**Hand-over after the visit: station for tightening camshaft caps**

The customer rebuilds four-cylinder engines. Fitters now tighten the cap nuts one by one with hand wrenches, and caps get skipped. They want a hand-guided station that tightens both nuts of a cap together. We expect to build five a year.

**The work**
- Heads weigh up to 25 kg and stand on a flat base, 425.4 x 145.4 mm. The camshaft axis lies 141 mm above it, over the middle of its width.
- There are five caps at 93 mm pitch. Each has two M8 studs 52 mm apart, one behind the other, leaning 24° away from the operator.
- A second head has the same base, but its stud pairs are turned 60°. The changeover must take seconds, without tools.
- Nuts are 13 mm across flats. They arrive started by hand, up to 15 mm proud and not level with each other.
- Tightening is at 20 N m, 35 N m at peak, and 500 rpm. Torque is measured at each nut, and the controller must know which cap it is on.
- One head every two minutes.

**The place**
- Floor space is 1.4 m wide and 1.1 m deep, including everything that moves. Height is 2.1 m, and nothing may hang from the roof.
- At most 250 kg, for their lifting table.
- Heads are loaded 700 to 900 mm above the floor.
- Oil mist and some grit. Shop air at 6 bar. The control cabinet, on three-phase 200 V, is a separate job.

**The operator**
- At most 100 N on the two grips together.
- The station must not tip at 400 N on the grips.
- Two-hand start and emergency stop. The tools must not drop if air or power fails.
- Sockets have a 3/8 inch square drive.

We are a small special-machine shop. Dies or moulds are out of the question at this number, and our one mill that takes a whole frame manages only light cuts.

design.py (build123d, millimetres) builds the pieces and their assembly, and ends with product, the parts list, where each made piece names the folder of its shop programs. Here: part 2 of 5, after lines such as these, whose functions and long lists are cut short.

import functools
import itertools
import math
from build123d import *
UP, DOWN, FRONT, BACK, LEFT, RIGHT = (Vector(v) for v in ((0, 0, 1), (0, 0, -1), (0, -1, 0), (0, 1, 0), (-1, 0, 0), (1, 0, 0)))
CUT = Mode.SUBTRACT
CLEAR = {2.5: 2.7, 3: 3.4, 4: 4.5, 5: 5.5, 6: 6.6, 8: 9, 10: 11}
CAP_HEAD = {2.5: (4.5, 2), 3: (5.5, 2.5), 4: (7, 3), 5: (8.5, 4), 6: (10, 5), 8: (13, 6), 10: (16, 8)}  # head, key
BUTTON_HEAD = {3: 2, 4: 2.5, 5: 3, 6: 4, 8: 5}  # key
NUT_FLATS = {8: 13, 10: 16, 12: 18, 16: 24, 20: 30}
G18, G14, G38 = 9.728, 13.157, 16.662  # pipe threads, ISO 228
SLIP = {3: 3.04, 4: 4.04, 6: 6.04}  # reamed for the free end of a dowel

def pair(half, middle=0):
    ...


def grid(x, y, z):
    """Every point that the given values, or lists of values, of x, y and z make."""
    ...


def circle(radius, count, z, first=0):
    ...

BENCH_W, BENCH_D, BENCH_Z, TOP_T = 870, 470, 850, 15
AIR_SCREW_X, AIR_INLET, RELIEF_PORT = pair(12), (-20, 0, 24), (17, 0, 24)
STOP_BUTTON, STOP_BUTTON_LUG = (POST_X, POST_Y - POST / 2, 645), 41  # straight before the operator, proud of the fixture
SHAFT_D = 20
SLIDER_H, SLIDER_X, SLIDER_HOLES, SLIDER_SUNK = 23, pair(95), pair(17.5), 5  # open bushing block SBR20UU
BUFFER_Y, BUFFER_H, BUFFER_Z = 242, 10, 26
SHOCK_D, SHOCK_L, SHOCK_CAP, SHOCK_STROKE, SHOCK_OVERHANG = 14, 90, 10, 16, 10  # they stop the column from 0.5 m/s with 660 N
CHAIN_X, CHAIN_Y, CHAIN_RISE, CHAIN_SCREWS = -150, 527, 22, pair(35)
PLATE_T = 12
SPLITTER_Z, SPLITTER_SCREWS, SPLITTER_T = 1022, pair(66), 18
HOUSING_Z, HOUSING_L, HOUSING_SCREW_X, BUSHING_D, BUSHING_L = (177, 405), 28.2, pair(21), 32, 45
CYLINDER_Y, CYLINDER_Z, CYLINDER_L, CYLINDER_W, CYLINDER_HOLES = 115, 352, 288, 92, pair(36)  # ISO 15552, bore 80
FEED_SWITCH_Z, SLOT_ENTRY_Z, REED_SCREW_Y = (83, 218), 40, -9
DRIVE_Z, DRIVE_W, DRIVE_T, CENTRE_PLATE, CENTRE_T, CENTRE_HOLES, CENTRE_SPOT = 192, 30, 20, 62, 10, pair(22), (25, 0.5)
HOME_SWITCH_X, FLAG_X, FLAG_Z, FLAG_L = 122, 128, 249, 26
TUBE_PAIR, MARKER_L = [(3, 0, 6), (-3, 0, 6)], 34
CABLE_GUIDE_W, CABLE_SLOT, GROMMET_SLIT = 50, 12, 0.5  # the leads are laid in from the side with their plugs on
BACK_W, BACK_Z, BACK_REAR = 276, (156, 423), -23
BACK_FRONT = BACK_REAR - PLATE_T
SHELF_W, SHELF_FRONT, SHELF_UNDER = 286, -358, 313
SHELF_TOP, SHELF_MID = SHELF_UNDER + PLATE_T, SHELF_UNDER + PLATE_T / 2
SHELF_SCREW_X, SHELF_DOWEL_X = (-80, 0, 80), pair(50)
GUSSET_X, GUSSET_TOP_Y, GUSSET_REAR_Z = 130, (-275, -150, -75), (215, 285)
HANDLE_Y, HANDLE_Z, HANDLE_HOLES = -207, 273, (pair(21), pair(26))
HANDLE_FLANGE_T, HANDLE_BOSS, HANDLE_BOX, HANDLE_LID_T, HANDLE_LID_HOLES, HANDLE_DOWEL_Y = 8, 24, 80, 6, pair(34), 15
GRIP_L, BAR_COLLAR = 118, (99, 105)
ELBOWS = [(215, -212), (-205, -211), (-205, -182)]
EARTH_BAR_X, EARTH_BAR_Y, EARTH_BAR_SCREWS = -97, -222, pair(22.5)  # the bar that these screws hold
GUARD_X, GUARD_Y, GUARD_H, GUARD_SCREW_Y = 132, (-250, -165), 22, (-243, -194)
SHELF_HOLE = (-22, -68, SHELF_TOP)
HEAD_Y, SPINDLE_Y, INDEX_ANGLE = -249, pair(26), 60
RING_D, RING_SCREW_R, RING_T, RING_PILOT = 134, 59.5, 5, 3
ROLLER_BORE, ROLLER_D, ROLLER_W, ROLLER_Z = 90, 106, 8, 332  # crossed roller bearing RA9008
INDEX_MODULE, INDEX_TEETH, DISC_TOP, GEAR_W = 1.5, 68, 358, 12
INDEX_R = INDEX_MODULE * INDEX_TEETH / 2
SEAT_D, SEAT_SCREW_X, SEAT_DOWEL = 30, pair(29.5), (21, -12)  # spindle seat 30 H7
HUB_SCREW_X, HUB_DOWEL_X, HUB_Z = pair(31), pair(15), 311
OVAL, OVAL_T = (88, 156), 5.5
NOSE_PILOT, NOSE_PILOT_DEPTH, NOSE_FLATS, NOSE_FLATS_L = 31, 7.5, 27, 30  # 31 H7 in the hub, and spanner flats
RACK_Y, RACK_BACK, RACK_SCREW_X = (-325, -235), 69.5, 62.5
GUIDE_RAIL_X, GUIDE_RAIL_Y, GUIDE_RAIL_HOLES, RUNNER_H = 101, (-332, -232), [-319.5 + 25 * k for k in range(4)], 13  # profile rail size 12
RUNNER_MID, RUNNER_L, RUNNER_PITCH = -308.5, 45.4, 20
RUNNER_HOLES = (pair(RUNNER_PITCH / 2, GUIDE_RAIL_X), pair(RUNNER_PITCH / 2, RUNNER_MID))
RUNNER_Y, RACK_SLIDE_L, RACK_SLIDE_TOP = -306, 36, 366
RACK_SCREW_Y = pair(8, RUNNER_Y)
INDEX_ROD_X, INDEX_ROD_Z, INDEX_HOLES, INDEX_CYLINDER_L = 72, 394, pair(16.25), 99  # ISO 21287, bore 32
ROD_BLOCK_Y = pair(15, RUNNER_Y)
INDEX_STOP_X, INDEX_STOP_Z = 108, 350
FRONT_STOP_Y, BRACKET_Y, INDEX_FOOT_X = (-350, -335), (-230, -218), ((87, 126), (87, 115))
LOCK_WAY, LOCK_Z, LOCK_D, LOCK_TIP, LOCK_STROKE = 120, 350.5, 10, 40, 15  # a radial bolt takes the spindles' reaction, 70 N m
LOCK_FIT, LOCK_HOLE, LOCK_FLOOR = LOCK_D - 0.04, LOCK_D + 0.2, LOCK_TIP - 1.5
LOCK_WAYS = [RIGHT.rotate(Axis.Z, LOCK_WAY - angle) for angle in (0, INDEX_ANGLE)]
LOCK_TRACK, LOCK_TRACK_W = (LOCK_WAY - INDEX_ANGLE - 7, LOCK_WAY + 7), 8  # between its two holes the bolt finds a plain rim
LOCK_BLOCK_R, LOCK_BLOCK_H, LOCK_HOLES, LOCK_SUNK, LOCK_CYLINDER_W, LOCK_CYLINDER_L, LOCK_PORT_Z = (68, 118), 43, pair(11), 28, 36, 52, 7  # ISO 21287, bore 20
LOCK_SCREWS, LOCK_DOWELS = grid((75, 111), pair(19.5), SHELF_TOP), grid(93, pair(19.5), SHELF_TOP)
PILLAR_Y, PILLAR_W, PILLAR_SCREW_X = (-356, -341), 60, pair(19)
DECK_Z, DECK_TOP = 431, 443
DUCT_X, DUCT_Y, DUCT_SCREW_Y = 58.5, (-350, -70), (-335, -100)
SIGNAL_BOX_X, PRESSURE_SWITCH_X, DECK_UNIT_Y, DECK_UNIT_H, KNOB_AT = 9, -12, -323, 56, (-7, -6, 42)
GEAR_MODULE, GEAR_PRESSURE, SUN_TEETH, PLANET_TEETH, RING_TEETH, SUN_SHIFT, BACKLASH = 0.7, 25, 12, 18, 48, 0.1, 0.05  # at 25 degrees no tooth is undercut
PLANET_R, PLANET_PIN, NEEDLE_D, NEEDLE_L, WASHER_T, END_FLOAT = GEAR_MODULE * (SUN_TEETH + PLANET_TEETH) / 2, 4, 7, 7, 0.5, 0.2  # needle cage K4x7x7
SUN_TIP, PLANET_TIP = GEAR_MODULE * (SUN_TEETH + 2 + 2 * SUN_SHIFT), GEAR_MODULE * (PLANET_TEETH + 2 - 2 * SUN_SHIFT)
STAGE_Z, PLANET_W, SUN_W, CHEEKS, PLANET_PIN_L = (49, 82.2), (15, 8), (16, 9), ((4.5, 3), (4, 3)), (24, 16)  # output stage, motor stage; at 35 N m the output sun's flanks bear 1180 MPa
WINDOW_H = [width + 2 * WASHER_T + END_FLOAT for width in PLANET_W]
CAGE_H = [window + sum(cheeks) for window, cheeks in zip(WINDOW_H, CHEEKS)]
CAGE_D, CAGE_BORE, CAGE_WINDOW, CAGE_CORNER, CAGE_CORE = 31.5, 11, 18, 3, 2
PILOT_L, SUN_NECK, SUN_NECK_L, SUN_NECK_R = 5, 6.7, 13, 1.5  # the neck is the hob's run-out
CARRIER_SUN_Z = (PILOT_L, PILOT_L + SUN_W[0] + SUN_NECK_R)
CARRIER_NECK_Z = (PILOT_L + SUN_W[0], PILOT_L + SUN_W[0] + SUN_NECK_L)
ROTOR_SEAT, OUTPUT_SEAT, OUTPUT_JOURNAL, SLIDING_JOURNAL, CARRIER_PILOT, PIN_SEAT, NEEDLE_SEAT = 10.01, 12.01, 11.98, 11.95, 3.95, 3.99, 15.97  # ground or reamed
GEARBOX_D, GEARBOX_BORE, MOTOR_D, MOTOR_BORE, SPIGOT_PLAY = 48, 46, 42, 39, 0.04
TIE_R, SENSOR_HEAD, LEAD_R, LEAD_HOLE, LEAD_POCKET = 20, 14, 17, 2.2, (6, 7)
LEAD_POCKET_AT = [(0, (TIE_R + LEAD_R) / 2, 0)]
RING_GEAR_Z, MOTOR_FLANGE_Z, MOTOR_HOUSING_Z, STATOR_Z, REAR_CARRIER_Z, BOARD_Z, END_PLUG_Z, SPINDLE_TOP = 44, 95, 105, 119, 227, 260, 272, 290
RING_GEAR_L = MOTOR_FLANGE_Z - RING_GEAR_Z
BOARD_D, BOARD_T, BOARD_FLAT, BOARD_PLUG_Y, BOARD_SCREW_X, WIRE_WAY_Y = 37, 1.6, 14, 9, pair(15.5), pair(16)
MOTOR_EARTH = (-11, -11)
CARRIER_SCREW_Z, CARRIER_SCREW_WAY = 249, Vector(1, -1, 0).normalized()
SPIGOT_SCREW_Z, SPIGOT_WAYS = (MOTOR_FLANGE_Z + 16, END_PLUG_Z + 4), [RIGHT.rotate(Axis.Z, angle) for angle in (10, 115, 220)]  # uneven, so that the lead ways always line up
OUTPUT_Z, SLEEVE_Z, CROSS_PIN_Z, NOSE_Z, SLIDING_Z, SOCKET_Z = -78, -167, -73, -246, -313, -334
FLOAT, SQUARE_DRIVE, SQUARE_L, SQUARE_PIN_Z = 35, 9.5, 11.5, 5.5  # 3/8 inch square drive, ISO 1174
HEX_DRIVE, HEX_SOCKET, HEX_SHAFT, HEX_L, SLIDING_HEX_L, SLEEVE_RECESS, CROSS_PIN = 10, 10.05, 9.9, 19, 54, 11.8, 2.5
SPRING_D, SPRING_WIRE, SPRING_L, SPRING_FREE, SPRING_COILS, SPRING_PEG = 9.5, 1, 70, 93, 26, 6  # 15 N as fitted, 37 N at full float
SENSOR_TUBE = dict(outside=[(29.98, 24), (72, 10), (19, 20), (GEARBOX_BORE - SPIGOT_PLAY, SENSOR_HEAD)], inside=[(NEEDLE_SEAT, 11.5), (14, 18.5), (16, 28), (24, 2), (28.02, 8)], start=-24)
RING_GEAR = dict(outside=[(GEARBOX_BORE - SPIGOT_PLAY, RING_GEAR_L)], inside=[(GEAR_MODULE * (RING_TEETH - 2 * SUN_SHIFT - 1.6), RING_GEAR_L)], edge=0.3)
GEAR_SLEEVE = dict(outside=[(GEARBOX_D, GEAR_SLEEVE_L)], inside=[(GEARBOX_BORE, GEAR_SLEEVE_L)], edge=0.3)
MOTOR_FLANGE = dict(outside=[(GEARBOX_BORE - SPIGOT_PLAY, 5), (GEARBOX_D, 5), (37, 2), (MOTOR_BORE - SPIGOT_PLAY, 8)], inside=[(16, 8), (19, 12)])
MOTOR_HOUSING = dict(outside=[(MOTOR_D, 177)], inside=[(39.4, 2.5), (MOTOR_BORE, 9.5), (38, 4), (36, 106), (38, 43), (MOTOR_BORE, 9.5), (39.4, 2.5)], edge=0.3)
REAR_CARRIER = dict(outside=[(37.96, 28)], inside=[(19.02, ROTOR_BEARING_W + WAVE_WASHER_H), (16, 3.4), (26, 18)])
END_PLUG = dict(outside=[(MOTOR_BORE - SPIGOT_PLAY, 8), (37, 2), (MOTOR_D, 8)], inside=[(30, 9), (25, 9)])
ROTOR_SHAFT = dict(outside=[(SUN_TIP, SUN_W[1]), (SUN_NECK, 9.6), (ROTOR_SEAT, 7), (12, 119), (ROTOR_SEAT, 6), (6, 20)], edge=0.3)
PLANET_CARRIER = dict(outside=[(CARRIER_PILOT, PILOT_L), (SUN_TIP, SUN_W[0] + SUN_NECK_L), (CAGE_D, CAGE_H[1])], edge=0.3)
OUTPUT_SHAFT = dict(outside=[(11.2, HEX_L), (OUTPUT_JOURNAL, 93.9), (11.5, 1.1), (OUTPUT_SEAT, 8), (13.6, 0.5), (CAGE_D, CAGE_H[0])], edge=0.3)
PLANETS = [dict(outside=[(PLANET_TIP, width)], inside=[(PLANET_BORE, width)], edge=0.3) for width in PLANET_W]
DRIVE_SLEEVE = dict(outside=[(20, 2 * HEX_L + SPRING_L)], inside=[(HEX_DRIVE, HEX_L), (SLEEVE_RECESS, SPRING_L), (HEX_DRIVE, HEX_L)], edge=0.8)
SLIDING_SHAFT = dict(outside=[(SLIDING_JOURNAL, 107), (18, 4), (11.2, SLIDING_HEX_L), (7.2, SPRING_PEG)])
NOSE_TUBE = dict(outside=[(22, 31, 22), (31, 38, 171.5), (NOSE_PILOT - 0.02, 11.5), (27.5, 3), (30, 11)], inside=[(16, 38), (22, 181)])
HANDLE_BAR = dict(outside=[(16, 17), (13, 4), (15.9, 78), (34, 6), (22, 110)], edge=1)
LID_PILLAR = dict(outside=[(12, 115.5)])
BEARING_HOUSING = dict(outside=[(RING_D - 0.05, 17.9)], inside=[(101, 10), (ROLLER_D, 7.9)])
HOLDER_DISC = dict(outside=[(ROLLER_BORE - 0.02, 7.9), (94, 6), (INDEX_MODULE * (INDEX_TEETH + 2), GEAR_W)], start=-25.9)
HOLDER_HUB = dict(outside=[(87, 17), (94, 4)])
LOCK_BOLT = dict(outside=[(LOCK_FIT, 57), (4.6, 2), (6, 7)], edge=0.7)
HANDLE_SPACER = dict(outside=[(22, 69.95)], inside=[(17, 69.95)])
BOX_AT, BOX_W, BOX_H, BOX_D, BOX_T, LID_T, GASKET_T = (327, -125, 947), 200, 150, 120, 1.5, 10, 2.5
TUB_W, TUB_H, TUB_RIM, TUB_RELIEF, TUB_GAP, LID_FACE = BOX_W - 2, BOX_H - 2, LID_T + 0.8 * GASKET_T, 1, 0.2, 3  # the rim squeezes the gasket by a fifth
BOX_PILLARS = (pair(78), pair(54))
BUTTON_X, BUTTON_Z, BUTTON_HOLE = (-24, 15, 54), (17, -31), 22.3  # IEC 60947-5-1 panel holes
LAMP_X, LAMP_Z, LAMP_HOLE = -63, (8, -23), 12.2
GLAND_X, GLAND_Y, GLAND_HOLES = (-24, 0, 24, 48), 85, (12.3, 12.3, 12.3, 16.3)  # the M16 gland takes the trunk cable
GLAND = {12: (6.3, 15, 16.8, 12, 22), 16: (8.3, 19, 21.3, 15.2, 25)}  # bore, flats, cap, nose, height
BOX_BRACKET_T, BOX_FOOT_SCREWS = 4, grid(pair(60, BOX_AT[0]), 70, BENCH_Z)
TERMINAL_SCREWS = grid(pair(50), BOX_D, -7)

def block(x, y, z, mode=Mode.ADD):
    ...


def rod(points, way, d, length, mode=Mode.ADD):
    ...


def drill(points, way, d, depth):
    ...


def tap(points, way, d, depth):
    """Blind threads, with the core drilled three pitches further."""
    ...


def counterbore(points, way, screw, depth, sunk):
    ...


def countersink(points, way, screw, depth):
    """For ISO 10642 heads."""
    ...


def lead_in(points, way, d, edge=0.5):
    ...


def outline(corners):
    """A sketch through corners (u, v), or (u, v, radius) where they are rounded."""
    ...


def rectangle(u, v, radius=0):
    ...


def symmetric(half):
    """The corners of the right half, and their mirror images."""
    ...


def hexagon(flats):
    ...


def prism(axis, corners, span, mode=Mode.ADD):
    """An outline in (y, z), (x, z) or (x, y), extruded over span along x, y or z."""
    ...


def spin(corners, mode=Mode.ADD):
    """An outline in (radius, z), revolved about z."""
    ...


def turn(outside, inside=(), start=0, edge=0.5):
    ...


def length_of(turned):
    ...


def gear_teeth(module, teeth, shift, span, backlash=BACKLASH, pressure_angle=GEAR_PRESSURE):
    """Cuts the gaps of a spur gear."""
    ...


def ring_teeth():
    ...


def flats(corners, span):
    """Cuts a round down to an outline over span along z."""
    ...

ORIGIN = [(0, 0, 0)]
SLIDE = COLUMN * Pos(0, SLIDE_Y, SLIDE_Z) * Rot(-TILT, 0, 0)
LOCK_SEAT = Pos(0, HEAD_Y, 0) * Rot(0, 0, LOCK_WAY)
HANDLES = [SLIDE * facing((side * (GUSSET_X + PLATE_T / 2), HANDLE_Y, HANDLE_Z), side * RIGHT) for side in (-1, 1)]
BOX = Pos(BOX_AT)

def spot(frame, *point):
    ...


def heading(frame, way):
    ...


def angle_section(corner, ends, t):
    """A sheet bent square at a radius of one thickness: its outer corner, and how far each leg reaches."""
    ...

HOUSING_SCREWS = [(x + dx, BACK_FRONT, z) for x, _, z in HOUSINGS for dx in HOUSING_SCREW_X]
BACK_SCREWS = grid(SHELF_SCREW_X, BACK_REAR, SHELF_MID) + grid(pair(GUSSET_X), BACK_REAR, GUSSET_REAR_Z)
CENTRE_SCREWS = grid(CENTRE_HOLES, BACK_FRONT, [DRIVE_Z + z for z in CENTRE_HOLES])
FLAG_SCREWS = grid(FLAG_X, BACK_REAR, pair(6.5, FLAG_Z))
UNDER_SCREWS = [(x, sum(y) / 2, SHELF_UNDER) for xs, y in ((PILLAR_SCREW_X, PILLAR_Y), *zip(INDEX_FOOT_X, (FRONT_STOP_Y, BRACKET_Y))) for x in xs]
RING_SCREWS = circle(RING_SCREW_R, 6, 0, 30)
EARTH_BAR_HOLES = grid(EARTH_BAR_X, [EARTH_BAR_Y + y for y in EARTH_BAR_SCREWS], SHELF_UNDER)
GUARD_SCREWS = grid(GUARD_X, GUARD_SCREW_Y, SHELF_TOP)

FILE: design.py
def make_carriage_back():
    half, (z0, z1), depth = BACK_W / 2, BACK_Z, (BACK_FRONT, BACK_REAR)
    with BuildPart() as back:
        prism("y", symmetric([(half - 5, z0), (half, z0 + 5), (half, z1 - 8), (half - 8, z1)]), depth)
        prism("y", rectangle(pair(19.5), pair(15, DRIVE_Z), 6), depth, CUT)
        for x in ((-100, -36), (4, 68)):
            prism("y", rectangle(x, (228, 278), 14), depth, CUT)
        counterbore(HOUSING_SCREWS, BACK, 6, PLATE_T, 6)
        drill(BACK_SCREWS, FRONT, CLEAR[6], PLATE_T)
        drill(CENTRE_SCREWS, BACK, 8, PLATE_T)
        drill(FLAG_SCREWS, FRONT, 5, PLATE_T)
        drill(grid(SHELF_DOWEL_X, BACK_REAR, SHELF_MID), FRONT, SLIP[4], PLATE_T)
    return back.part


def make_shelf():
    half = SHELF_W / 2
    with BuildPart() as shelf:
        prism("z", symmetric([(half - 15, SHELF_FRONT), (half, SHELF_FRONT + 15), (half, BACK_FRONT)]), (SHELF_UNDER, SHELF_TOP))
        drill([(0, HEAD_Y, SHELF_TOP)], DOWN, 89, PLATE_T)
        drill([(0, HEAD_Y, SHELF_TOP)], DOWN, RING_D, RING_PILOT)
        drill([(x, HEAD_Y + y, SHELF_TOP) for x, y, _ in RING_SCREWS], DOWN, 5, PLATE_T)
        countersink(grid(pair(GUSSET_X), GUSSET_TOP_Y, SHELF_TOP), DOWN, 6, PLATE_T)
        drill(UNDER_SCREWS, UP, CLEAR[6], PLATE_T)
        drill(EARTH_BAR_HOLES, UP, CLEAR[8], PLATE_T)
        drill([SHELF_HOLE], DOWN, 9, PLATE_T)
        drill(GUARD_SCREWS, DOWN, 5, PLATE_T)
        tap([spot(LOCK_SEAT, point) for point in LOCK_SCREWS], DOWN, 5, 8.2)
        drill([spot(LOCK_SEAT, point) for point in LOCK_DOWELS], DOWN, 6, PLATE_T)
        tap(grid(GUIDE_RAIL_X, GUIDE_RAIL_HOLES, SHELF_TOP), DOWN, 3, 7)
        tap(grid(SHELF_SCREW_X, BACK_FRONT, SHELF_MID), FRONT, 6, 15)
        drill(grid(SHELF_DOWEL_X, BACK_FRONT, SHELF_MID), FRONT, 4, 11)
    return shelf.part


def make_earth_bar():
    with BuildPart() as bar:
        block(pair(10), pair(35), (0, PLATE_T))
        drill(grid(0, EARTH_BAR_SCREWS, 0), UP, 8, PLATE_T)
        drill(ORIGIN, UP, 6, PLATE_T)
    return bar.part


def make_guard_bar():
    """Stands between the right handle and the rear stop of the rack slide."""
    with BuildPart() as bar:
        block(pair(PLATE_T / 2, GUARD_X), GUARD_Y, (SHELF_TOP, SHELF_TOP + GUARD_H))
        drill(GUARD_SCREWS, UP, CLEAR[5], GUARD_H)
    return bar.part


def make_gusset():
    with BuildPart() as gusset:
        prism("x", [(BACK_FRONT, SHELF_UNDER), (-301, SHELF_UNDER), (-301, 241), (-52, 189), (BACK_FRONT, 189)], pair(PLATE_T / 2))
        drill([(-PLATE_T / 2, HANDLE_Y, HANDLE_Z)], RIGHT, 36, PLATE_T)
        drill(grid(-PLATE_T / 2, [HANDLE_Y + y for y in HANDLE_HOLES[0]], [HANDLE_Z + z for z in HANDLE_HOLES[1]]), RIGHT, 6, PLATE_T)
        tap(grid(0, GUSSET_TOP_Y, SHELF_UNDER), DOWN, 6, 15)
        tap(grid(0, BACK_FRONT, GUSSET_REAR_Z), FRONT, 6, 15)
    return gusset.part


def make_bushing_housing():
    with BuildPart() as housing:
        prism("z", symmetric([(30, BACK_REAR), (30, 8), (17, 21)]), pair(HOUSING_L / 2))
        drill([(0, 0, HOUSING_L / 2)], DOWN, BUSHING_D, HOUSING_L)  # 32 H7
        for way in (UP, DOWN):
            lead_in([way * -HOUSING_L / 2], way, BUSHING_D)
        tap(grid(HOUSING_SCREW_X, BACK_REAR, 0), BACK, 6, 12)
    return housing.part


def make_switch_flag():
    with BuildPart() as flag:
        block(pair(10, FLAG_X), (BACK_REAR, BACK_REAR + FLAG_L), pair(12.5, FLAG_Z))
        counterbore([(x, y + FLAG_L, z) for x, y, z in FLAG_SCREWS], FRONT, 5, FLAG_L, 15)
    return flag.part


def make_handle_flange():
    with BuildPart() as flange:
        prism("z", rectangle(pair(29), pair(34), 7), (0, HANDLE_FLANGE_T))
        rod(ORIGIN, UP, 46, HANDLE_BOSS)
        drill(grid(*HANDLE_HOLES, 0), UP, CLEAR[6], HANDLE_FLANGE_T)
        drill(ORIGIN, UP, 16, HANDLE_BOSS)
        drill([(HANDLE_DOWEL_Y, 0, HANDLE_BOSS)], DOWN, 4, 8)
    return flange.part


def make_handle_box():
    """z runs out along the handle, and the box is open toward -x."""
    half = HANDLE_BOX / 2
    rim, wall, lug = HANDLE_LID_T - half, half - 5, half - 12
    corner = [(wall, lug, 8.2), (lug, wall, 8.2)]
    with BuildPart() as box:
        prism("x", rectangle(pair(half), pair(half), 6), (rim, half))
        prism("x", symmetric([(u, -v, r) for u, v, r in corner[::-1]] + corner), (rim, half - 6), CUT)
        drill([(0, 0, -half)], UP, 16.2, HANDLE_BOX)
        drill([(HANDLE_DOWEL_Y, 0, -half)], UP, 4.2, 5)
        tap(grid(rim, HANDLE_LID_HOLES, HANDLE_LID_HOLES), RIGHT, 3, 7)
    return box.part


def handle_box(side):
    """The box with the threads for its cable glands."""
    frame = (HANDLES[side > 0] * Pos(0, 0, HANDLE_BOSS + HANDLE_BOX / 2)).inverse() * SLIDE
    with BuildPart() as box:
        add(make_handle_box())
        drill([spot(frame, x, y, HANDLE_Z - HANDLE_BOX / 2) for x, y in ELBOWS if x * side > 0], heading(frame, UP), 12, 5)  # M12 x 1.5
    return box.part


def make_left_handle_box():
    return handle_box(-1)


def make_right_handle_box():
    return handle_box(1)


def make_handle_lid():
    with BuildPart() as lid:
        prism("z", rectangle(pair(HANDLE_BOX / 2), pair(HANDLE_BOX / 2), 6), (-HANDLE_LID_T, 0))
        chamfer(lid.edges().group_by(Axis.Z)[-1], 1)
        drill(ORIGIN, DOWN, BUTTON_HOLE, HANDLE_LID_T)
        countersink(grid(HANDLE_LID_HOLES, HANDLE_LID_HOLES, 0), DOWN, 3, HANDLE_LID_T)
    return lid.part


def make_handle_bar():
    with BuildPart() as bar:
        turn(**HANDLE_BAR)
        for x in pair(17):
            block(pair(2, x), pair(17), BAR_COLLAR, CUT)  # 30 mm spanner flats
    return bar.part


def make_handle_spacer():
    """Carries the bar's preload across the hollow of the box."""
    with BuildPart() as spacer:
        turn(**HANDLE_SPACER)
    return spacer.part


def make_deck_pillar():
    with BuildPart() as pillar:
        block(pair(PILLAR_W / 2), PILLAR_Y, (SHELF_TOP, DECK_Z))
        tap(grid(PILLAR_SCREW_X, sum(PILLAR_Y) / 2, SHELF_TOP), UP, 6, 11)
        tap(grid(PILLAR_SCREW_X, sum(PILLAR_Y) / 2, DECK_Z), DOWN, 6, 11)
        drill(grid(-6, PILLAR_Y[0], (343, 405)), BACK, 4, 15)
    return pillar.part


DECK_UNIT_SCREWS = grid((PRESSURE_SWITCH_X, SIGNAL_BOX_X), pair(8, DECK_UNIT_Y), DECK_Z)


def make_deck():
    front, rear, inner, outer = PILLAR_Y[0], HEAD_Y - 53, DUCT_X - 7.5, DUCT_X + 7.5
    with BuildPart() as deck:
        prism("z", [(-32, front), (outer, front), (outer, DUCT_Y[1]), (inner, DUCT_Y[1]), (inner, rear, 45), (-32, rear)], (DECK_Z, DECK_TOP))
        drill(grid(PILLAR_SCREW_X, sum(PILLAR_Y) / 2, DECK_Z), UP, CLEAR[6], PLATE_T)
        countersink([(DUCT_X, sum(BRACKET_Y) / 2, DECK_TOP)], DOWN, 5, PLATE_T)
        drill(DECK_UNIT_SCREWS, UP, CLEAR[4], PLATE_T)
        drill(grid(DUCT_X, DUCT_SCREW_Y, DECK_Z), UP, 4, PLATE_T)
    return deck.part


# ---------------------------------------------------------------- Head index

def make_bearing_housing():
    with BuildPart() as housing:
        turn(**BEARING_HOUSING)
        drill(RING_SCREWS, UP, CLEAR[5], 18)
    return housing.part


def make_retaining_ring():
    with BuildPart() as ring:
        rod(ORIGIN, DOWN, RING_D, RING_T)
        drill(ORIGIN, DOWN, 101, RING_T)
        countersink(RING_SCREWS, DOWN, 5, RING_T)
    return ring.part


def make_holder_disc():
    under = HOLDER_DISC["start"]
    with BuildPart() as disc:
        turn(**HOLDER_DISC)
        drill(grid(0, SPINDLE_Y, 0), DOWN, SEAT_D, -under)
        lead_in(grid(0, SPINDLE_Y, 0), DOWN, SEAT_D)
        tap(grid(SEAT_SCREW_X, SPINDLE_Y, 0), DOWN, 6, 12)
        drill(grid(SEAT_DOWEL[0], [y + SEAT_DOWEL[1] for y in SPINDLE_Y], 0), DOWN, 4, 9)
        drill(grid(HUB_SCREW_X, 0, 0), DOWN, 6, -under)
        drill(grid(HUB_DOWEL_X, 0, 0), DOWN, 4, -under)
        for way in LOCK_WAYS:
            drill([way * LOCK_FLOOR + UP * (LOCK_Z - DISC_TOP)], way, LOCK_HOLE, 15)
        gear_teeth(INDEX_MODULE, INDEX_TEETH, 0, (-GEAR_W, 0), 0.1, 20)
        with BuildSketch():
            with BuildLine(mode=Mode.PRIVATE):
                track = CenterArc((0, 0), INDEX_R + INDEX_MODULE, LOCK_TRACK[0], LOCK_TRACK[1] - LOCK_TRACK[0])
            SlotArc(track, LOCK_TRACK_W)
        extrude(amount=-GEAR_W, mode=CUT)
    return disc.part


def make_holder_hub():
    """The inner retaining ring of the crossed roller bearing; the nose tubes are centred in it and screw into it."""
    height = ROLLER_Z - HUB_Z
    with BuildPart() as hub:
        turn(**HOLDER_HUB)
        drill(grid(0, SPINDLE_Y, 0), UP, 30, height)  # M30 x 1.5
        drill(grid(0, SPINDLE_Y, 0), UP, NOSE_PILOT, NOSE_PILOT_DEPTH)
        lead_in(grid(0, SPINDLE_Y, 0), UP, NOSE_PILOT)
        counterbore(grid(HUB_SCREW_X, 0, 0), UP, 6, height, 7)
        drill(grid(HUB_DOWEL_X, 0, 0), UP, SLIP[4], height)
    return hub.part


def make_oval_plate():
    """Ground on both faces: the shoulders of the nose tubes seat on it."""
    with BuildPart() as plate:
        with BuildSketch():
            Ellipse(OVAL[0] / 2, OVAL[1] / 2)
        extrude(amount=-OVAL_T)
        drill(grid(0, SPINDLE_Y, 0), DOWN, NOSE_PILOT + 0.6, OVAL_T)
    return plate.part


def make_rack():
    """x from the pitch line; a gap lies at y = 0."""
    step, slope = math.pi * INDEX_MODULE, math.tan(math.radians(20))
    tip, root, half = -INDEX_MODULE, 1.25 * INDEX_MODULE, math.pi * INDEX_MODULE / 4 + 0.05
    with BuildPart() as rack:
        block((tip, RACK_BACK - INDEX_R), [y - HEAD_Y for y in RACK_Y], (-GEAR_W, 0))
        for y in (k * step for k in range(-16, 4)):
            prism("z", [(x, y + side * (half - x * slope)) for x, side in ((tip, -1), (root, -1), (root, 1), (tip, 1))], (-GEAR_W, 0), CUT)
        counterbore(grid(RACK_SCREW_X - INDEX_R, [y - HEAD_Y for y in RACK_SCREW_Y], -GEAR_W), UP, 5, GEAR_W, 6)
    return rack.part


def make_rack_slide():
    under = SHELF_TOP + RUNNER_H
    with BuildPart() as slide:
        block((54, 118), pair(RACK_SLIDE_L / 2, RUNNER_Y), (under, RACK_SLIDE_TOP))
        block((54, RACK_BACK), pair(RACK_SLIDE_L / 2, RUNNER_Y), (under, DISC_TOP), CUT)
        counterbore(grid(*RUNNER_HOLES, RACK_SLIDE_TOP), DOWN, 3, RACK_SLIDE_TOP - under, 11)
        drill(grid(RACK_SCREW_X, RACK_SCREW_Y, RACK_SLIDE_TOP), DOWN, CLEAR[5], 8)
    return slide.part


def make_rod_block():
    with BuildPart() as holder:
        block(pair(15, INDEX_ROD_X), ROD_BLOCK_Y, (RACK_SLIDE_TOP, INDEX_ROD_Z + 15))
        drill([(INDEX_ROD_X, ROD_BLOCK_Y[0], INDEX_ROD_Z)], BACK, 9.5, 30)
        drill([(INDEX_ROD_X, ROD_BLOCK_Y[0], INDEX_ROD_Z)], BACK, 18, 20)
        tap(grid(RACK_SCREW_X, RACK_SCREW_Y, RACK_SLIDE_TOP), UP, 5, 8)
    return holder.part


def make_index_stop():
    with BuildPart() as stop:
        block((78, 134), FRONT_STOP_Y, (SHELF_TOP, 360))
        drill([(INDEX_STOP_X, FRONT_STOP_Y[0], INDEX_STOP_Z)], BACK, 10, 15)
        tap(grid(INDEX_FOOT_X[0], sum(FRONT_STOP_Y) / 2, SHELF_TOP), UP, 6, 11)
    return stop.part


INDEX_SCREWS = grid([INDEX_ROD_X + x for x in INDEX_HOLES], BRACKET_Y[0], [INDEX_ROD_Z + z for z in INDEX_HOLES])


def make_index_bracket():
    with BuildPart() as bracket:
        prism("y", [(78, SHELF_TOP), (124, SHELF_TOP), (124, 362), (97, 362, 5.5), (97, DECK_Z, 5), (47, DECK_Z), (47, 366), (78, 366, 5.5)], BRACKET_Y)
        counterbore(INDEX_SCREWS, BACK, 6, PLATE_T, 6)
        drill([(INDEX_ROD_X, BRACKET_Y[0], INDEX_ROD_Z)], BACK, 14, PLATE_T)
        drill([(INDEX_STOP_X, BRACKET_Y[0], INDEX_STOP_Z)], BACK, 10, PLATE_T)
        tap(grid(INDEX_FOOT_X[1], sum(BRACKET_Y) / 2, SHELF_TOP), UP, 6, 11)
        tap([(DUCT_X, sum(BRACKET_Y) / 2, DECK_Z)], DOWN, 5, 10)
    return bracket.part


LOCK_CYLINDER_SCREWS = grid(LOCK_BLOCK_R[0], LOCK_HOLES, [LOCK_Z + z for z in LOCK_HOLES])


def make_lock_block():
    """x runs out from the index axis."""
    near, far = LOCK_BLOCK_R
    with BuildPart() as guide:
        block(LOCK_BLOCK_R, pair(25), (SHELF_TOP, SHELF_TOP + LOCK_BLOCK_H))
        drill([(far, 0, LOCK_Z)], LEFT, LOCK_D, far - near)  # 10 H7
        drill([(far, 0, LOCK_Z)], LEFT, 12, 23)
        counterbore(LOCK_CYLINDER_SCREWS, RIGHT, 5, far - near, LOCK_SUNK)
        drill(LOCK_SCREWS, UP, CLEAR[5], LOCK_BLOCK_H)
        drill(LOCK_DOWELS, UP, SLIP[6], 8)
    return guide.part


def make_lock_bolt():
    with BuildPart() as bolt:
        turn(**LOCK_BOLT)  # M6
        drill([(-LOCK_D / 2, 0, 52)], RIGHT, 3, LOCK_D)  # for a tommy bar
    return bolt.part


# ---------------------------------------------------------------- Spindle

def seat_flange():
    with BuildSketch() as flange:
        SlotOverall(71, GEARBOX_D)
    return flange.sketch


def make_sensor_tube():
    """Pilot, mounting flange, the thin neck that twists under the reaction torque, and the seat of the output bearing."""
    with BuildPart() as sensor:
        turn(**SENSOR_TUBE)
        with BuildSketch():
            Circle(40)
            add(seat_flange(), mode=CUT)
        extrude(amount=10, mode=CUT)
        drill(grid(SEAT_SCREW_X, 0, 0), UP, CLEAR[6], 10)
        drill([(*SEAT_DOWEL, 0)], UP, 4.1, 10)
        drill(circle(TIE_R, 4, 0, 45), UP, 6, 10)
        drill(circle(TIE_R, 4, RING_GEAR_Z, 45), DOWN, CLEAR[3], SENSOR_HEAD)
        drill(circle(TIE_R, 2, RING_GEAR_Z), DOWN, 3, SENSOR_HEAD)
        drill([(0, TIE_R, RING_GEAR_Z)], DOWN, LEAD_HOLE, SENSOR_HEAD)
    return sensor.part


def make_ring_gear():
    with BuildPart() as ring:
        turn(**RING_GEAR)
        drill(circle(TIE_R, 4, 0, 45), UP, CLEAR[3], RING_GEAR_L)
        drill(circle(TIE_R, 2, 0), UP, SLIP[3], 6)
        drill([(0, TIE_R, 0)], UP, LEAD_HOLE, RING_GEAR_L)
        prism("z", ring_teeth(), (0, RING_GEAR_L), CUT)
    return ring.part


def make_gear_sleeve():
    """Covers the strain gauges, and centres sensor tube, ring gear and motor flange."""
    with BuildPart() as sleeve:
        turn(**GEAR_SLEEVE)
    return sleeve.part


def cage_window(stage, top):
    """A planet's room between the cheeks of a cage that ends at top, in (y, z)."""
    roof = top - CHEEKS[stage][1]
    return rectangle(pair(CAGE_WINDOW / 2), (roof - WINDOW_H[stage], roof), CAGE_CORNER)


def planet_cage(stage, top):
    """Three posts join two cheeks, which hold each pin at both ends and set the planets' end float."""
    drill([(0, 0, top)], DOWN, CAGE_BORE, CHEEKS[stage][1] + WINDOW_H[stage])
    window = Plane.YZ.offset(CAGE_CORE) * outline(cage_window(stage, top))
    for angle in (0, 120, 240):
        extrude(window.rotate(Axis.Z, angle), amount=CAGE_D / 2, dir=RIGHT.rotate(Axis.Z, angle), mode=CUT)
    drill(circle(PLANET_R, 3, top), DOWN, PIN_SEAT, CAGE_H[stage])


def make_output_shaft():
    """In one with the cage of the output stage; its hexagon carries the tightening torque."""
    with BuildPart() as shaft:
        turn(**OUTPUT_SHAFT)
        planet_cage(0, length_of(OUTPUT_SHAFT))
        drill([(0, 0, STAGE_Z[0] - OUTPUT_Z)], DOWN, PLANET_PIN, PILOT_L + 1)
        flats(hexagon(HEX_SHAFT), (0, HEX_L))
        drill([(0, -6, CROSS_PIN_Z - OUTPUT_Z)], BACK, CROSS_PIN + 0.5, 12)  # the pin only keeps the sleeve on
    return shaft.part


def make_planet_carrier():
    """The cage of the motor stage, in one with the sun of the output stage."""
    with BuildPart() as carrier:
        turn(**PLANET_CARRIER)
        spin(rectangle((SUN_NECK / 2, SUN_TIP), CARRIER_NECK_Z, SUN_NECK_R), CUT)
        planet_cage(1, length_of(PLANET_CARRIER))
        gear_teeth(GEAR_MODULE, SUN_TEETH, SUN_SHIFT, CARRIER_SUN_Z)
    return carrier.part


def planet_of(stage):
    with BuildPart() as planet:
        turn(**PLANETS[stage])
        gear_teeth(GEAR_MODULE, PLANET_TEETH, -SUN_SHIFT, (0, PLANET_W[stage]))
    return planet.part


def make_planet():
    return planet_of(0)


def make_motor_planet():
    return planet_of(1)


def make_rotor_shaft():
    with BuildPart() as shaft:
        turn(**ROTOR_SHAFT)
        gear_teeth(GEAR_MODULE, SUN_TEETH, SUN_SHIFT, (0, SUN_W[1]))
    return shaft.part


def spigot_holes(z, d, depth):
    """For the radial screws at either end of the motor housing, from the housing's skin."""
    for way in SPIGOT_WAYS:
        drill([way * MOTOR_D / 2 + UP * z], -way, d, depth)


def make_motor_flange():
    with BuildPart() as flange:
        turn(**MOTOR_FLANGE)
        tap(circle(TIE_R, 4, 0, 45), UP, 3, 6)
        drill(LEAD_POCKET_AT, UP, *LEAD_POCKET)  # the gauge lead steps inward here
        drill([(0, LEAD_R, 0)], UP, LEAD_HOLE, 20)
        spigot_holes(SPIGOT_SCREW_Z[0] - MOTOR_FLANGE_Z, 3, 13)
    return flange.part


def make_motor_housing():
    """It slides straight onto the spigots of flange and end plug, so that no lead is twisted."""
    with BuildPart() as housing:
        turn(**MOTOR_HOUSING)
        drill([CARRIER_SCREW_WAY * MOTOR_D / 2 + UP * (CARRIER_SCREW_Z - MOTOR_HOUSING_Z)], -CARRIER_SCREW_WAY, CLEAR[3], 4)
        for z in SPIGOT_SCREW_Z:
            spigot_holes(z - MOTOR_HOUSING_Z, 3.2, 4)
    return housing.part


def make_rear_carrier():
    """Holds the resolver and the board; the rear bearing slides in it against the wave washer."""
    with BuildPart() as carrier:
        turn(**REAR_CARRIER)
        drill(grid(0, WIRE_WAY_Y, 0), UP, 4, 28)
        tap(grid(BOARD_SCREW_X, 0, 28) + [(*MOTOR_EARTH, 28)], DOWN, 2.5, 6.5)
        drill([CARRIER_SCREW_WAY * 19 + UP * (CARRIER_SCREW_Z - REAR_CARRIER_Z)], -CARRIER_SCREW_WAY, 3, 8)
    return carrier.part


def make_end_plug():
    with BuildPart() as plug:
        turn(**END_PLUG)  # M25 x 1.5 inside
        spigot_holes(SPIGOT_SCREW_Z[1] - END_PLUG_Z, 3, 8)
    return plug.part


def make_preamplifier_board():
    with BuildPart() as board:
        rod(ORIGIN, UP, BOARD_D, BOARD_T)
        block(pair(BOARD_D), pair(BOARD_FLAT), (0, BOARD_T), Mode.INTERSECT)  # the leads pass these flats
        drill(grid(BOARD_SCREW_X, 0, 0), UP, CLEAR[2.5], BOARD_T)
    return board.part


def make_drive_sleeve():
    """A hexagon socket at each end: it is pinned to the output shaft, and the sliding shaft floats in it."""
    with BuildPart() as sleeve:
        turn(**DRIVE_SLEEVE)
        prism("z", hexagon(HEX_SOCKET), (0, length_of(DRIVE_SLEEVE)), CUT)
        drill([(0, -10, CROSS_PIN_Z - SLEEVE_Z)], BACK, CROSS_PIN, 20)
    return sleeve.part


def make_sliding_shaft():
    shoulder = length_of(SLIDING_SHAFT) - SPRING_PEG
    with BuildPart() as shaft:
        turn(**SLIDING_SHAFT)
        flats(rectangle(pair(SQUARE_DRIVE / 2), pair(SQUARE_DRIVE / 2)), (0, SQUARE_L))
        flats(hexagon(HEX_SHAFT), (shoulder - SLIDING_HEX_L, shoulder))
        drill([(-6, 0, SQUARE_PIN_Z)], RIGHT, 3.2, 12)
    return shaft.part


def make_float_spring():
    with BuildPart() as spring:
        rod(ORIGIN, UP, SPRING_D, SPRING_L)  # the room that its coils take
        drill(ORIGIN, UP, SPRING_D - 2 * SPRING_WIRE, SPRING_L)
    return spring.part


def make_nose_tube():
    with BuildPart() as nose:
        turn(**NOSE_TUBE)  # M30 x 1.5
        flats(rectangle(pair(NOSE_FLATS / 2), pair(20)), (0, NOSE_FLATS_L))
    return nose.part


# ---------------------------------------------------------------- Operator box

def make_operator_box():
    """A tray folded from one sheet; top and bottom overlap the sides."""
    # The four corner seams are welded shut before painting; they are drawn open
    bend, x, z = 2 * BOX_T, TUB_W / 2, TUB_H / 2
    with BuildPart() as box:
        for side in (-1, 1):
            prism("x", angle_section((BOX_D, side * z), (TUB_RIM, 0), BOX_T), pair(x - bend - TUB_RELIEF))
            prism("z", angle_section((side * x, BOX_D), (0, TUB_RIM), BOX_T), pair(z - bend - TUB_RELIEF))
            block(pair(x), (TUB_RIM, BOX_D - bend - TUB_RELIEF), (side * (z - BOX_T), side * z))
            block((side * (x - BOX_T), side * x), (TUB_RIM, BOX_D - bend - TUB_RELIEF), pair(z - BOX_T - TUB_GAP))
        drill(grid(BOX_PILLARS[0], BOX_D, BOX_PILLARS[1]), FRONT, CLEAR[6], BOX_T)
        drill(TERMINAL_SCREWS, FRONT, CLEAR[5], BOX_T)
        for point, d in zip(grid(GLAND_X, GLAND_Y, -z), GLAND_HOLES):
            drill([point], UP, d, BOX_T)
    return box.part


def make_operator_lid():
    with BuildPart() as lid:
        prism("y", rectangle(pair(BOX_W / 2), pair(BOX_H / 2), 7), (0, LID_T))
        fillet(lid.edges().group_by(Axis.Y)[0], 3)
        prism("y", rectangle(pair(BOX_W / 2 - 6), pair(BOX_H / 2 - 6), 9), (LID_FACE, LID_T), CUT)
        drill(grid(BOX_PILLARS[0], 0, BOX_PILLARS[1]), BACK, CLEAR[6], LID_FACE)
        drill(grid(BUTTON_X, 0, BUTTON_Z), BACK, BUTTON_HOLE, LID_FACE)
        drill(grid(LAMP_X, 0, LAMP_Z), BACK, LAMP_HOLE, LID_FACE)
    return lid.part


def make_lid_gasket():
    with BuildPart() as gasket:
        prism("y", rectangle(pair(TUB_W / 2), pair(TUB_H / 2), 4), (LID_T, LID_T + GASKET_T))
        prism("y", rectangle(pair(TUB_W / 2 - 5), pair(TUB_H / 2 - 5), 8), (LID_T, LID_T + GASKET_T), CUT)
    return gasket.part


def make_lid_pillar():
    with BuildPart() as pillar:
        turn(**LID_PILLAR)
        tap(ORIGIN, UP, 6, 13)
        tap([(0, 0, length_of(LID_PILLAR))], DOWN, 6, 13)
    return pillar.part


BOX_BRACKET_X, BOX_BRACKET_END = pair(92), (BOX_D + 90, BOX_H / 2 - 8)


def make_box_bracket():
    bench = BENCH_Z - BOX_AT[2]
    with BuildPart() as bracket:
        prism("x", angle_section((BOX_D, bench), BOX_BRACKET_END, BOX_BRACKET_T), BOX_BRACKET_X)
        drill(grid(BOX_PILLARS[0], BOX_D, BOX_PILLARS[1]), BACK, CLEAR[6], BOX_BRACKET_T)
        drill(TERMINAL_SCREWS, BACK, CLEAR[5], BOX_BRACKET_T)
        drill([spot(BOX.inverse(), point) for point in BOX_FOOT_SCREWS], UP, CLEAR[6], BOX_BRACKET_T)
    return bracket.part


# ---------------------------------------------------------------- Standard parts

def shank(d, length):
    edge = min(0.12 * d, 0.6)
    return [(0, -length), (d / 2 - edge, -length), (d / 2, edge - length)]

@functools.cache
def make_cap_screw(d, length):
    head, key = CAP_HEAD[d]
    with BuildPart() as screw:
        spin(shank(d, length) + [(d / 2, 0), (head / 2, 0), (head / 2, 0.9 * d), (head / 2 - 0.09 * d, d), (0, d)])
        prism("z", hexagon(key), (0.45 * d, d), CUT)
    return screw.part


@functools.cache
def make_button_screw(d, length):
    with BuildPart() as screw:
        spin(shank(d, length) + [(d / 2, 0), (0.9 * d, 0), (0.9 * d, 0.1 * d), (0.7 * d, 0.36 * d), (0.42 * d, 0.55 * d), (0, 0.55 * d)])
        prism("z", hexagon(BUTTON_HEAD[d]), (0.2 * d, d), CUT)
    return screw.part


@functools.cache
def make_sunk_screw(d, length):
    with BuildPart() as screw:
        spin(shank(d, length) + [(d / 2, -0.62 * d), (1.12 * d, 0), (0, 0)])
        prism("z", hexagon(BUTTON_HEAD[d]), (-0.44 * d, 0), CUT)
    return screw.part


def make_pan_screw(d, length):
    with BuildPart() as screw:
        spin(shank(d, length) + [(d / 2, 0), (d, 0), (d, 0.77 * d, 0.42 * d), (0, 0.77 * d)])
        block(pair(0.5 * d), pair(0.6), (0.3 * d, d), CUT)
        block(pair(0.6), pair(0.5 * d), (0.3 * d, d), CUT)
    return screw.part


def make_set_screw(d, length):
    with BuildPart() as screw:
        spin(shank(d, length) + [(d / 2, 0), (0, 0)])
        prism("z", hexagon(d / 2), (-0.39 * length, 0), CUT)
    return screw.part


def make_nut(d, height, flats=None):
    flats = flats or NUT_FLATS[d]
    edge = 0.08 * flats
    with BuildPart() as nut:
        spin([(d / 2, 0), (flats / 2 - 0.1, 0), (0.6 * flats, edge), (0.6 * flats, height - edge), (flats / 2 - 0.1, height), (d / 2, height)])
        prism("z", hexagon(flats), (0, height), Mode.INTERSECT)
    return nut.part


def make_pin(d, length):
    with BuildPart() as pin:
        turn([(d, length)], edge=0.1 * d)
    return pin.part


def make_ring(bore, outside, width):
    """Washers, spacers, bearing rings, needle sets and seals."""
    with BuildPart() as ring:
        spin(rectangle((bore / 2, outside / 2), (0, width)))
    return ring.part


def make_o_ring(bore, cord):
    with BuildPart() as ring:
        Torus((bore + cord) / 2, cord / 2)
    return ring.part


def make_grommet():
    with BuildPart() as grommet:
        turn([(42, 2), (36, 4), (42, 2)], [(30, 8)], -2)
        block((0, CABLE_GUIDE_W), pair(GROMMET_SLIT / 2), (-2, 6), CUT)  # the slit lies opposite the guide's slot
    return grommet.part


def make_cable_tie(bundle):
    """Drawn tight round the bundle, so that it bites into the jackets."""
    with BuildPart() as tie:
        for strap, mode in ((1, Mode.ADD), (-0.3, CUT)):
            with BuildSketch(mode=Mode.PRIVATE) as loop:
                make_hull([edge for x, y, d in bundle for edge in (Pos(x, y) * Wire.make_circle(d / 2 + strap)).edges()])
            prism("z", loop.sketch, pair(2.4), mode)
    return tie.part


def make_marker(lead):
    """A blank sleeve, shrunk onto a lead of this diameter."""
    return make_ring(lead - 0.2, lead + 1.6, MARKER_L)


def make_cable_lug(bore, eye, thickness, barrel, length):
    with BuildPart() as lug:
        add(make_ring(bore, eye, thickness))
        block(pair(barrel / 2), (bore / 2 + 0.3, length), (0, thickness))
        block(pair(barrel / 2), (length / 2, length), (0, barrel))
    return lug.part


def make_levelling_foot():
    with BuildPart() as foot:
        turn([(80, 8), (80, 30, 10), (16, 62)])
        prism("z", symmetric([(16, 0), (16, 84, 14)]), (0, 4))
        drill([(0, 68, 0)], UP, CLEAR[10], 4)  # for an M10 floor anchor
    return foot.part


def make_open_block():
    """z = 0 is its mounting face."""
    with BuildPart() as slider:
        prism("x", symmetric([(24, 0), (24, -30), (17, -39)]), pair(25))
        drill([(-25, 0, -SLIDER_H)], RIGHT, SHAFT_D + 0.04, 50)
        prism("x", symmetric([(5, -SLIDER_H - 5), (10, -39)]), pair(25), CUT)
        drill(grid(SLIDER_HOLES, SLIDER_HOLES, 0), DOWN, 6, 12)
    return slider.part


def make_buffer():
    with BuildPart() as buffer:
        spin(shank(6, 14) + [(3, 0), (14, 0), (14, BUFFER_H, 4), (0, BUFFER_H)])
    return buffer.part


def make_shock_absorber():
    """z = 0 is its front face, on which the plunger's cap comes to a stop."""
    with BuildPart() as body:
        turn([(SHOCK_D, SHOCK_L)], start=-SHOCK_L)
        flats(rectangle(pair(6), pair(SHOCK_D)), (-SHOCK_L, 8 - SHOCK_L))
        drill(ORIGIN, DOWN, 5.05, 20)
        drill([(0, 0, -20)], DOWN, 9, 8 + SHOCK_STROKE)
    return body.part


def make_shock_plunger():
    with BuildPart() as plunger:
        turn([(8.95, 6), (5, 20 + SHOCK_STROKE), (12, SHOCK_CAP)], start=-26)
    return plunger.part


def make_buffer_screw():
    with BuildPart() as screw:
        spin(shank(10, 68) + [(5, -16), (9, -16), (9, 0, 3), (0, 0)])
    return screw.part


def make_slot_nut():
    with BuildPart() as nut:
        block(pair(8), (0, 6), pair(9.4))
        drill(ORIGIN, BACK, 6, 6)
    return nut.part


def make_ball_bushing():
    with BuildPart() as bushing:
        turn([(BUSHING_D - 0.01, 6.75), (30.3, 1.6), (BUSHING_D - 0.01, 28.3), (30.3, 1.6), (BUSHING_D - 0.01, 6.75)], [(SHAFT_D + 0.04, BUSHING_L)], -BUSHING_L / 2)
    return bushing.part


def make_circlip(groove, outside, thickness):
    with BuildPart() as clip:
        add(make_ring(groove, outside, thickness))
        block(pair(thickness), (0, outside), (0, thickness), CUT)
    return clip.part


def make_feed_cylinder():
    half, cap = CYLINDER_W / 2, 24
    corners = grid(CYLINDER_HOLES, CYLINDER_HOLES, 0)
    with BuildPart() as cylinder:
        prism("z", rectangle(pair(half - 3), pair(half - 3), 10), (0, CYLINDER_L))
        for z in (0, CYLINDER_L - cap):
            prism("z", rectangle(pair(half), pair(half), 4), (z, z + cap))
        with PolarLocations(0, 4):
            for x in pair(22):
                block(pair(7, x), (half - 5, half), (cap, CYLINDER_L - cap), CUT)
                block(pair(2, x), (half - 6, half), (cap, CYLINDER_L - cap), CUT)  # T-slots for the switches, open at their lower ends
                block(pair(3, x), (half - 10, half - 6), (cap, CYLINDER_L - cap), CUT)
                block(pair(3, x), (half - 6, half), pair(16, SLOT_ENTRY_Z), CUT)
            block(pair(16), (half - 12, half), (CYLINDER_L - 14, CYLINDER_L), CUT)
        rod([(x, y, CYLINDER_L) for x, y, _ in corners], UP, 16, 13)
        rod(ORIGIN, DOWN, 45, 30)
        drill([(0, 0, -30)], UP, 25.06, 250)
        drill([(0, half, 12)], FRONT, G38, 12)
        drill([(0, 0, CYLINDER_L)], DOWN, G38, 12)
        drill(grid(CYLINDER_HOLES, CYLINDER_HOLES, (0, CYLINDER_L - 4)), UP, 10, 17)
    return cylinder.part


def make_feed_rod():
    with BuildPart() as piston_rod:
        turn([(20, 40), (25, 266)], start=-40, edge=1)
    return piston_rod.part


def make_check_valve():
    with BuildPart() as valve:
        turn([(G38, 9), (24, 30)], start=-9, edge=1)
        rod([(0, 0, 14)], FRONT, 15, 28)
        rod([(0, 0, 14)], BACK, 12, 24)
        rod([(0, 0, 30)], UP, 10, 8)
    return valve.part


def make_reed_switch():
    """z = 0 is the floor of the T-slot; a set screw lifts it against the lips."""
    with BuildPart() as switch:
        prism("y", symmetric([(2.95, 0.1), (2.95, 4), (1.95, 4), (1.95, 5.5)]), pair(14))
        drill([(0, REED_SCREW_Y, 0)], UP, 3, 5.5)
    return switch.part


def make_proximity_switch():
    """M12 x 1; z = 0 is its sensing face."""
    with BuildPart() as switch:
        turn([(10, 8), (12, 52)], start=-60)
    return switch.part


def make_splitter():
    with BuildPart() as splitter:
        prism("z", rectangle(pair(12), pair(75), 5), (0, SPLITTER_T))
        rod(grid(12, range(-30, 46, 15), 9), RIGHT, 10, 6)
        rod([(-12, -55, 9)], LEFT, 10, 6)
        counterbore(grid(0, SPLITTER_SCREWS, SPLITTER_T), DOWN, 4, SPLITTER_T, 5)
    return splitter.part


def make_chain_end():
    with BuildPart() as bracket:
        prism("x", rectangle(pair(58), (0, 39), 3), pair(14))
        prism("x", rectangle(pair(55), pair(13, CHAIN_RISE), 2), pair(14), CUT)
        drill(grid(0, CHAIN_SCREWS, 0), UP, 5, 9)
    return bracket.part


def make_grip():
    with BuildPart() as grip:
        spin([(10.7, 0), (20, 0, 2), (20, 6, 2), (14.5, 9, 3), (16, 60, 200), (15, GRIP_L - 13, 3), (20, GRIP_L - 10, 2), (20, GRIP_L - 3, 3), (10, GRIP_L), (0, GRIP_L), (0, 110), (10.7, 110)])
    return grip.part


def make_elbow_gland():
    with BuildPart() as gland:
        turn([(12, 7), (17, 6), (13, 14)], start=-7)
        with Locations((0, 0, 22)):
            Sphere(9)
        rod([(0, 0, 22)], FRONT, 13, 14)
        drill([(0, 0, -7)], UP, 8, 32)
        drill([(0, 0, 22)], FRONT, 7, 15)
    return gland.part


def make_gland(d):
    bore, flats, cap, nose, height = GLAND[d]
    with BuildPart() as gland:
        spin([(bore / 2, -8), (d / 2, -8), (d / 2, 5.5), (cap / 2, 5.5), (cap / 2, height - 6), (nose / 2, height), (bore / 2, height)])
        prism("z", hexagon(flats), (0, 3.5))
        drill([(0, 0, -8)], UP, bore, height + 8)
    return gland.part


@functools.cache
def make_button_body():
    """22 mm device: bezel on z = 0, thread and contact block behind."""
    with BuildPart() as body:
        turn([(18, 13), (22, 15), (29, 10)], start=-28, edge=1)
        drill([(0, 0, 10)], DOWN, 25, 6)
    return body.part


def make_button_cap():
    with BuildPart() as cap:
        spin([(0, 4), (12.5, 4), (12.5, 13, 2), (0, 13)])
    return cap.part


def make_selector_knob():
    with BuildPart() as knob:
        add(make_button_cap())
        prism("z", outline(rectangle(pair(3), pair(14), 2.5)).rotate(Axis.Z, 40), (12, 25))
    return knob.part


def make_key_lock():
    with BuildPart() as lock:
        add(make_button_cap())
        rod([(0, 0, 12)], UP, 15, 7)
        prism("x", symmetric([(4, 19), (4, 23), (10, 27, 3), (10, 42, 7)]), pair(1))
        drill([(-1, 0, 36)], RIGHT, 5, 2)
        with Locations((0, -10, 36)):
            Torus(8, 0.8)
        prism("x", [(-14, 28, 5), (-14, 44, 5), (-30, 44, 4), (-32, 39), (-50, 39, 2), (-50, 33, 2), (-32, 33), (-30, 28, 4)], pair(1))  # the spare key on its ring
    return lock.part


def make_legend_plate():
    with BuildPart() as plate:
        prism("z", rectangle(pair(14.5), (-15, 25), 1), (0, 1))
        drill(ORIGIN, UP, BUTTON_HOLE, 1)
    return plate.part


def make_lamp():
    with BuildPart() as lamp:
        spin([(0, -24), (6, -24), (6, 0), (8, 0), (8, 7, 4), (0, 7)])
    return lamp.part


def make_lamp_tag():
    with BuildPart() as tag:
        prism("z", rectangle(pair(17.5), pair(4.5), 2), (0, 1))
        drill(grid(pair(14), 0, 0), UP, 3, 1)
    return tag.part


def make_terminal_strip():
    with BuildPart() as strip:
        block(pair(60), pair(18), (0, 10))
        block(pair(56), pair(14), (10, 22))
        drill(grid(pair(50), 0, 0), UP, 5, 8)
    return strip.part


def make_stop_box():
    with BuildPart() as box:
        prism("z", rectangle(pair(33), pair(33), 6), (0, 52))
        prism("z", rectangle(pair(9), pair(STOP_BUTTON_LUG + 7), 4), (0, 4))
        drill(grid(0, pair(STOP_BUTTON_LUG), 0), UP, CLEAR[5], 4)
    return box.part


def make_stop_mushroom():
    with BuildPart() as mushroom:
        spin([(0, 52), (13, 52), (13, 66), (20, 68), (20, 80, 7), (0, 80)])
    return mushroom.part


def make_filter_regulator():
    """y is up; z = 0 lies on the valve plate."""
    with BuildPart() as unit:
        prism("y", rectangle(pair(20), (0, 44), 4), pair(18))
        rod([(0, 18, 24)], BACK, 28, 26)
        rod([(0, -18, 24)], FRONT, 32, 62)
        drill([AIR_INLET], RIGHT, G14, 11)
        drill(grid(AIR_SCREW_X, 0, 0), UP, 5, 10)
    return unit.part


def make_balance_regulator():
    with BuildPart() as unit:
        prism("y", rectangle(pair(22), (0, 46), 4), pair(20))
        rod([(0, -20, 24)], FRONT, 34, 28)
        rod([(0, -48, 24)], FRONT, 22, 24)
        rod([(0, 0, 46)], UP, 38, 16)
        drill(grid(AIR_SCREW_X, 0, 0), UP, 5, 10)
    return unit.part


def make_solenoid_valve():
    with BuildPart() as unit:
        prism("y", rectangle(pair(17), (0, 40), 3), pair(18))
        prism("z", rectangle(pair(11), pair(14), 2), (40, 68))
        drill([RELIEF_PORT], LEFT, G14, 11)
        drill(grid(AIR_SCREW_X, 0, 0), UP, 5, 10)
    return unit.part


def make_relief_valve():
    with BuildPart() as valve:
        turn([(G14, 9), (16, 34)], start=-9)
        prism("z", hexagon(17), (0, 7))
    return valve.part


def make_valve_block():
    with BuildPart() as unit:
        block(pair(50), pair(16), (0, 26))
        for x in (-30, 0, 30):
            prism("z", rectangle(pair(9, x), pair(15), 2), (26, 52))
        drill(grid(AIR_SCREW_X, 0, 0), UP, 5, 10)
    return unit.part


def make_profile_rail():
    with BuildPart() as rail:
        prism("y", symmetric([(6, 0), (6, 4.5), (5, 5.5), (6, 6.5), (6, 8)]), GUIDE_RAIL_Y)
        counterbore(grid(0, GUIDE_RAIL_HOLES, 8), DOWN, 3, 8, 4)
    return rail.part


def make_rail_carriage():
    with BuildPart() as runner:
        block(pair(13.5), pair(RUNNER_L / 2), (3, RUNNER_H))
        prism("y", symmetric([(6.04, 3), (6.04, 4.52), (5.06, 5.5), (6.04, 6.48), (6.04, 8.04)]), pair(RUNNER_L / 2), CUT)
        drill(grid(pair(RUNNER_PITCH / 2), pair(RUNNER_PITCH / 2), RUNNER_H), DOWN, 3, 3.5)
    return runner.part
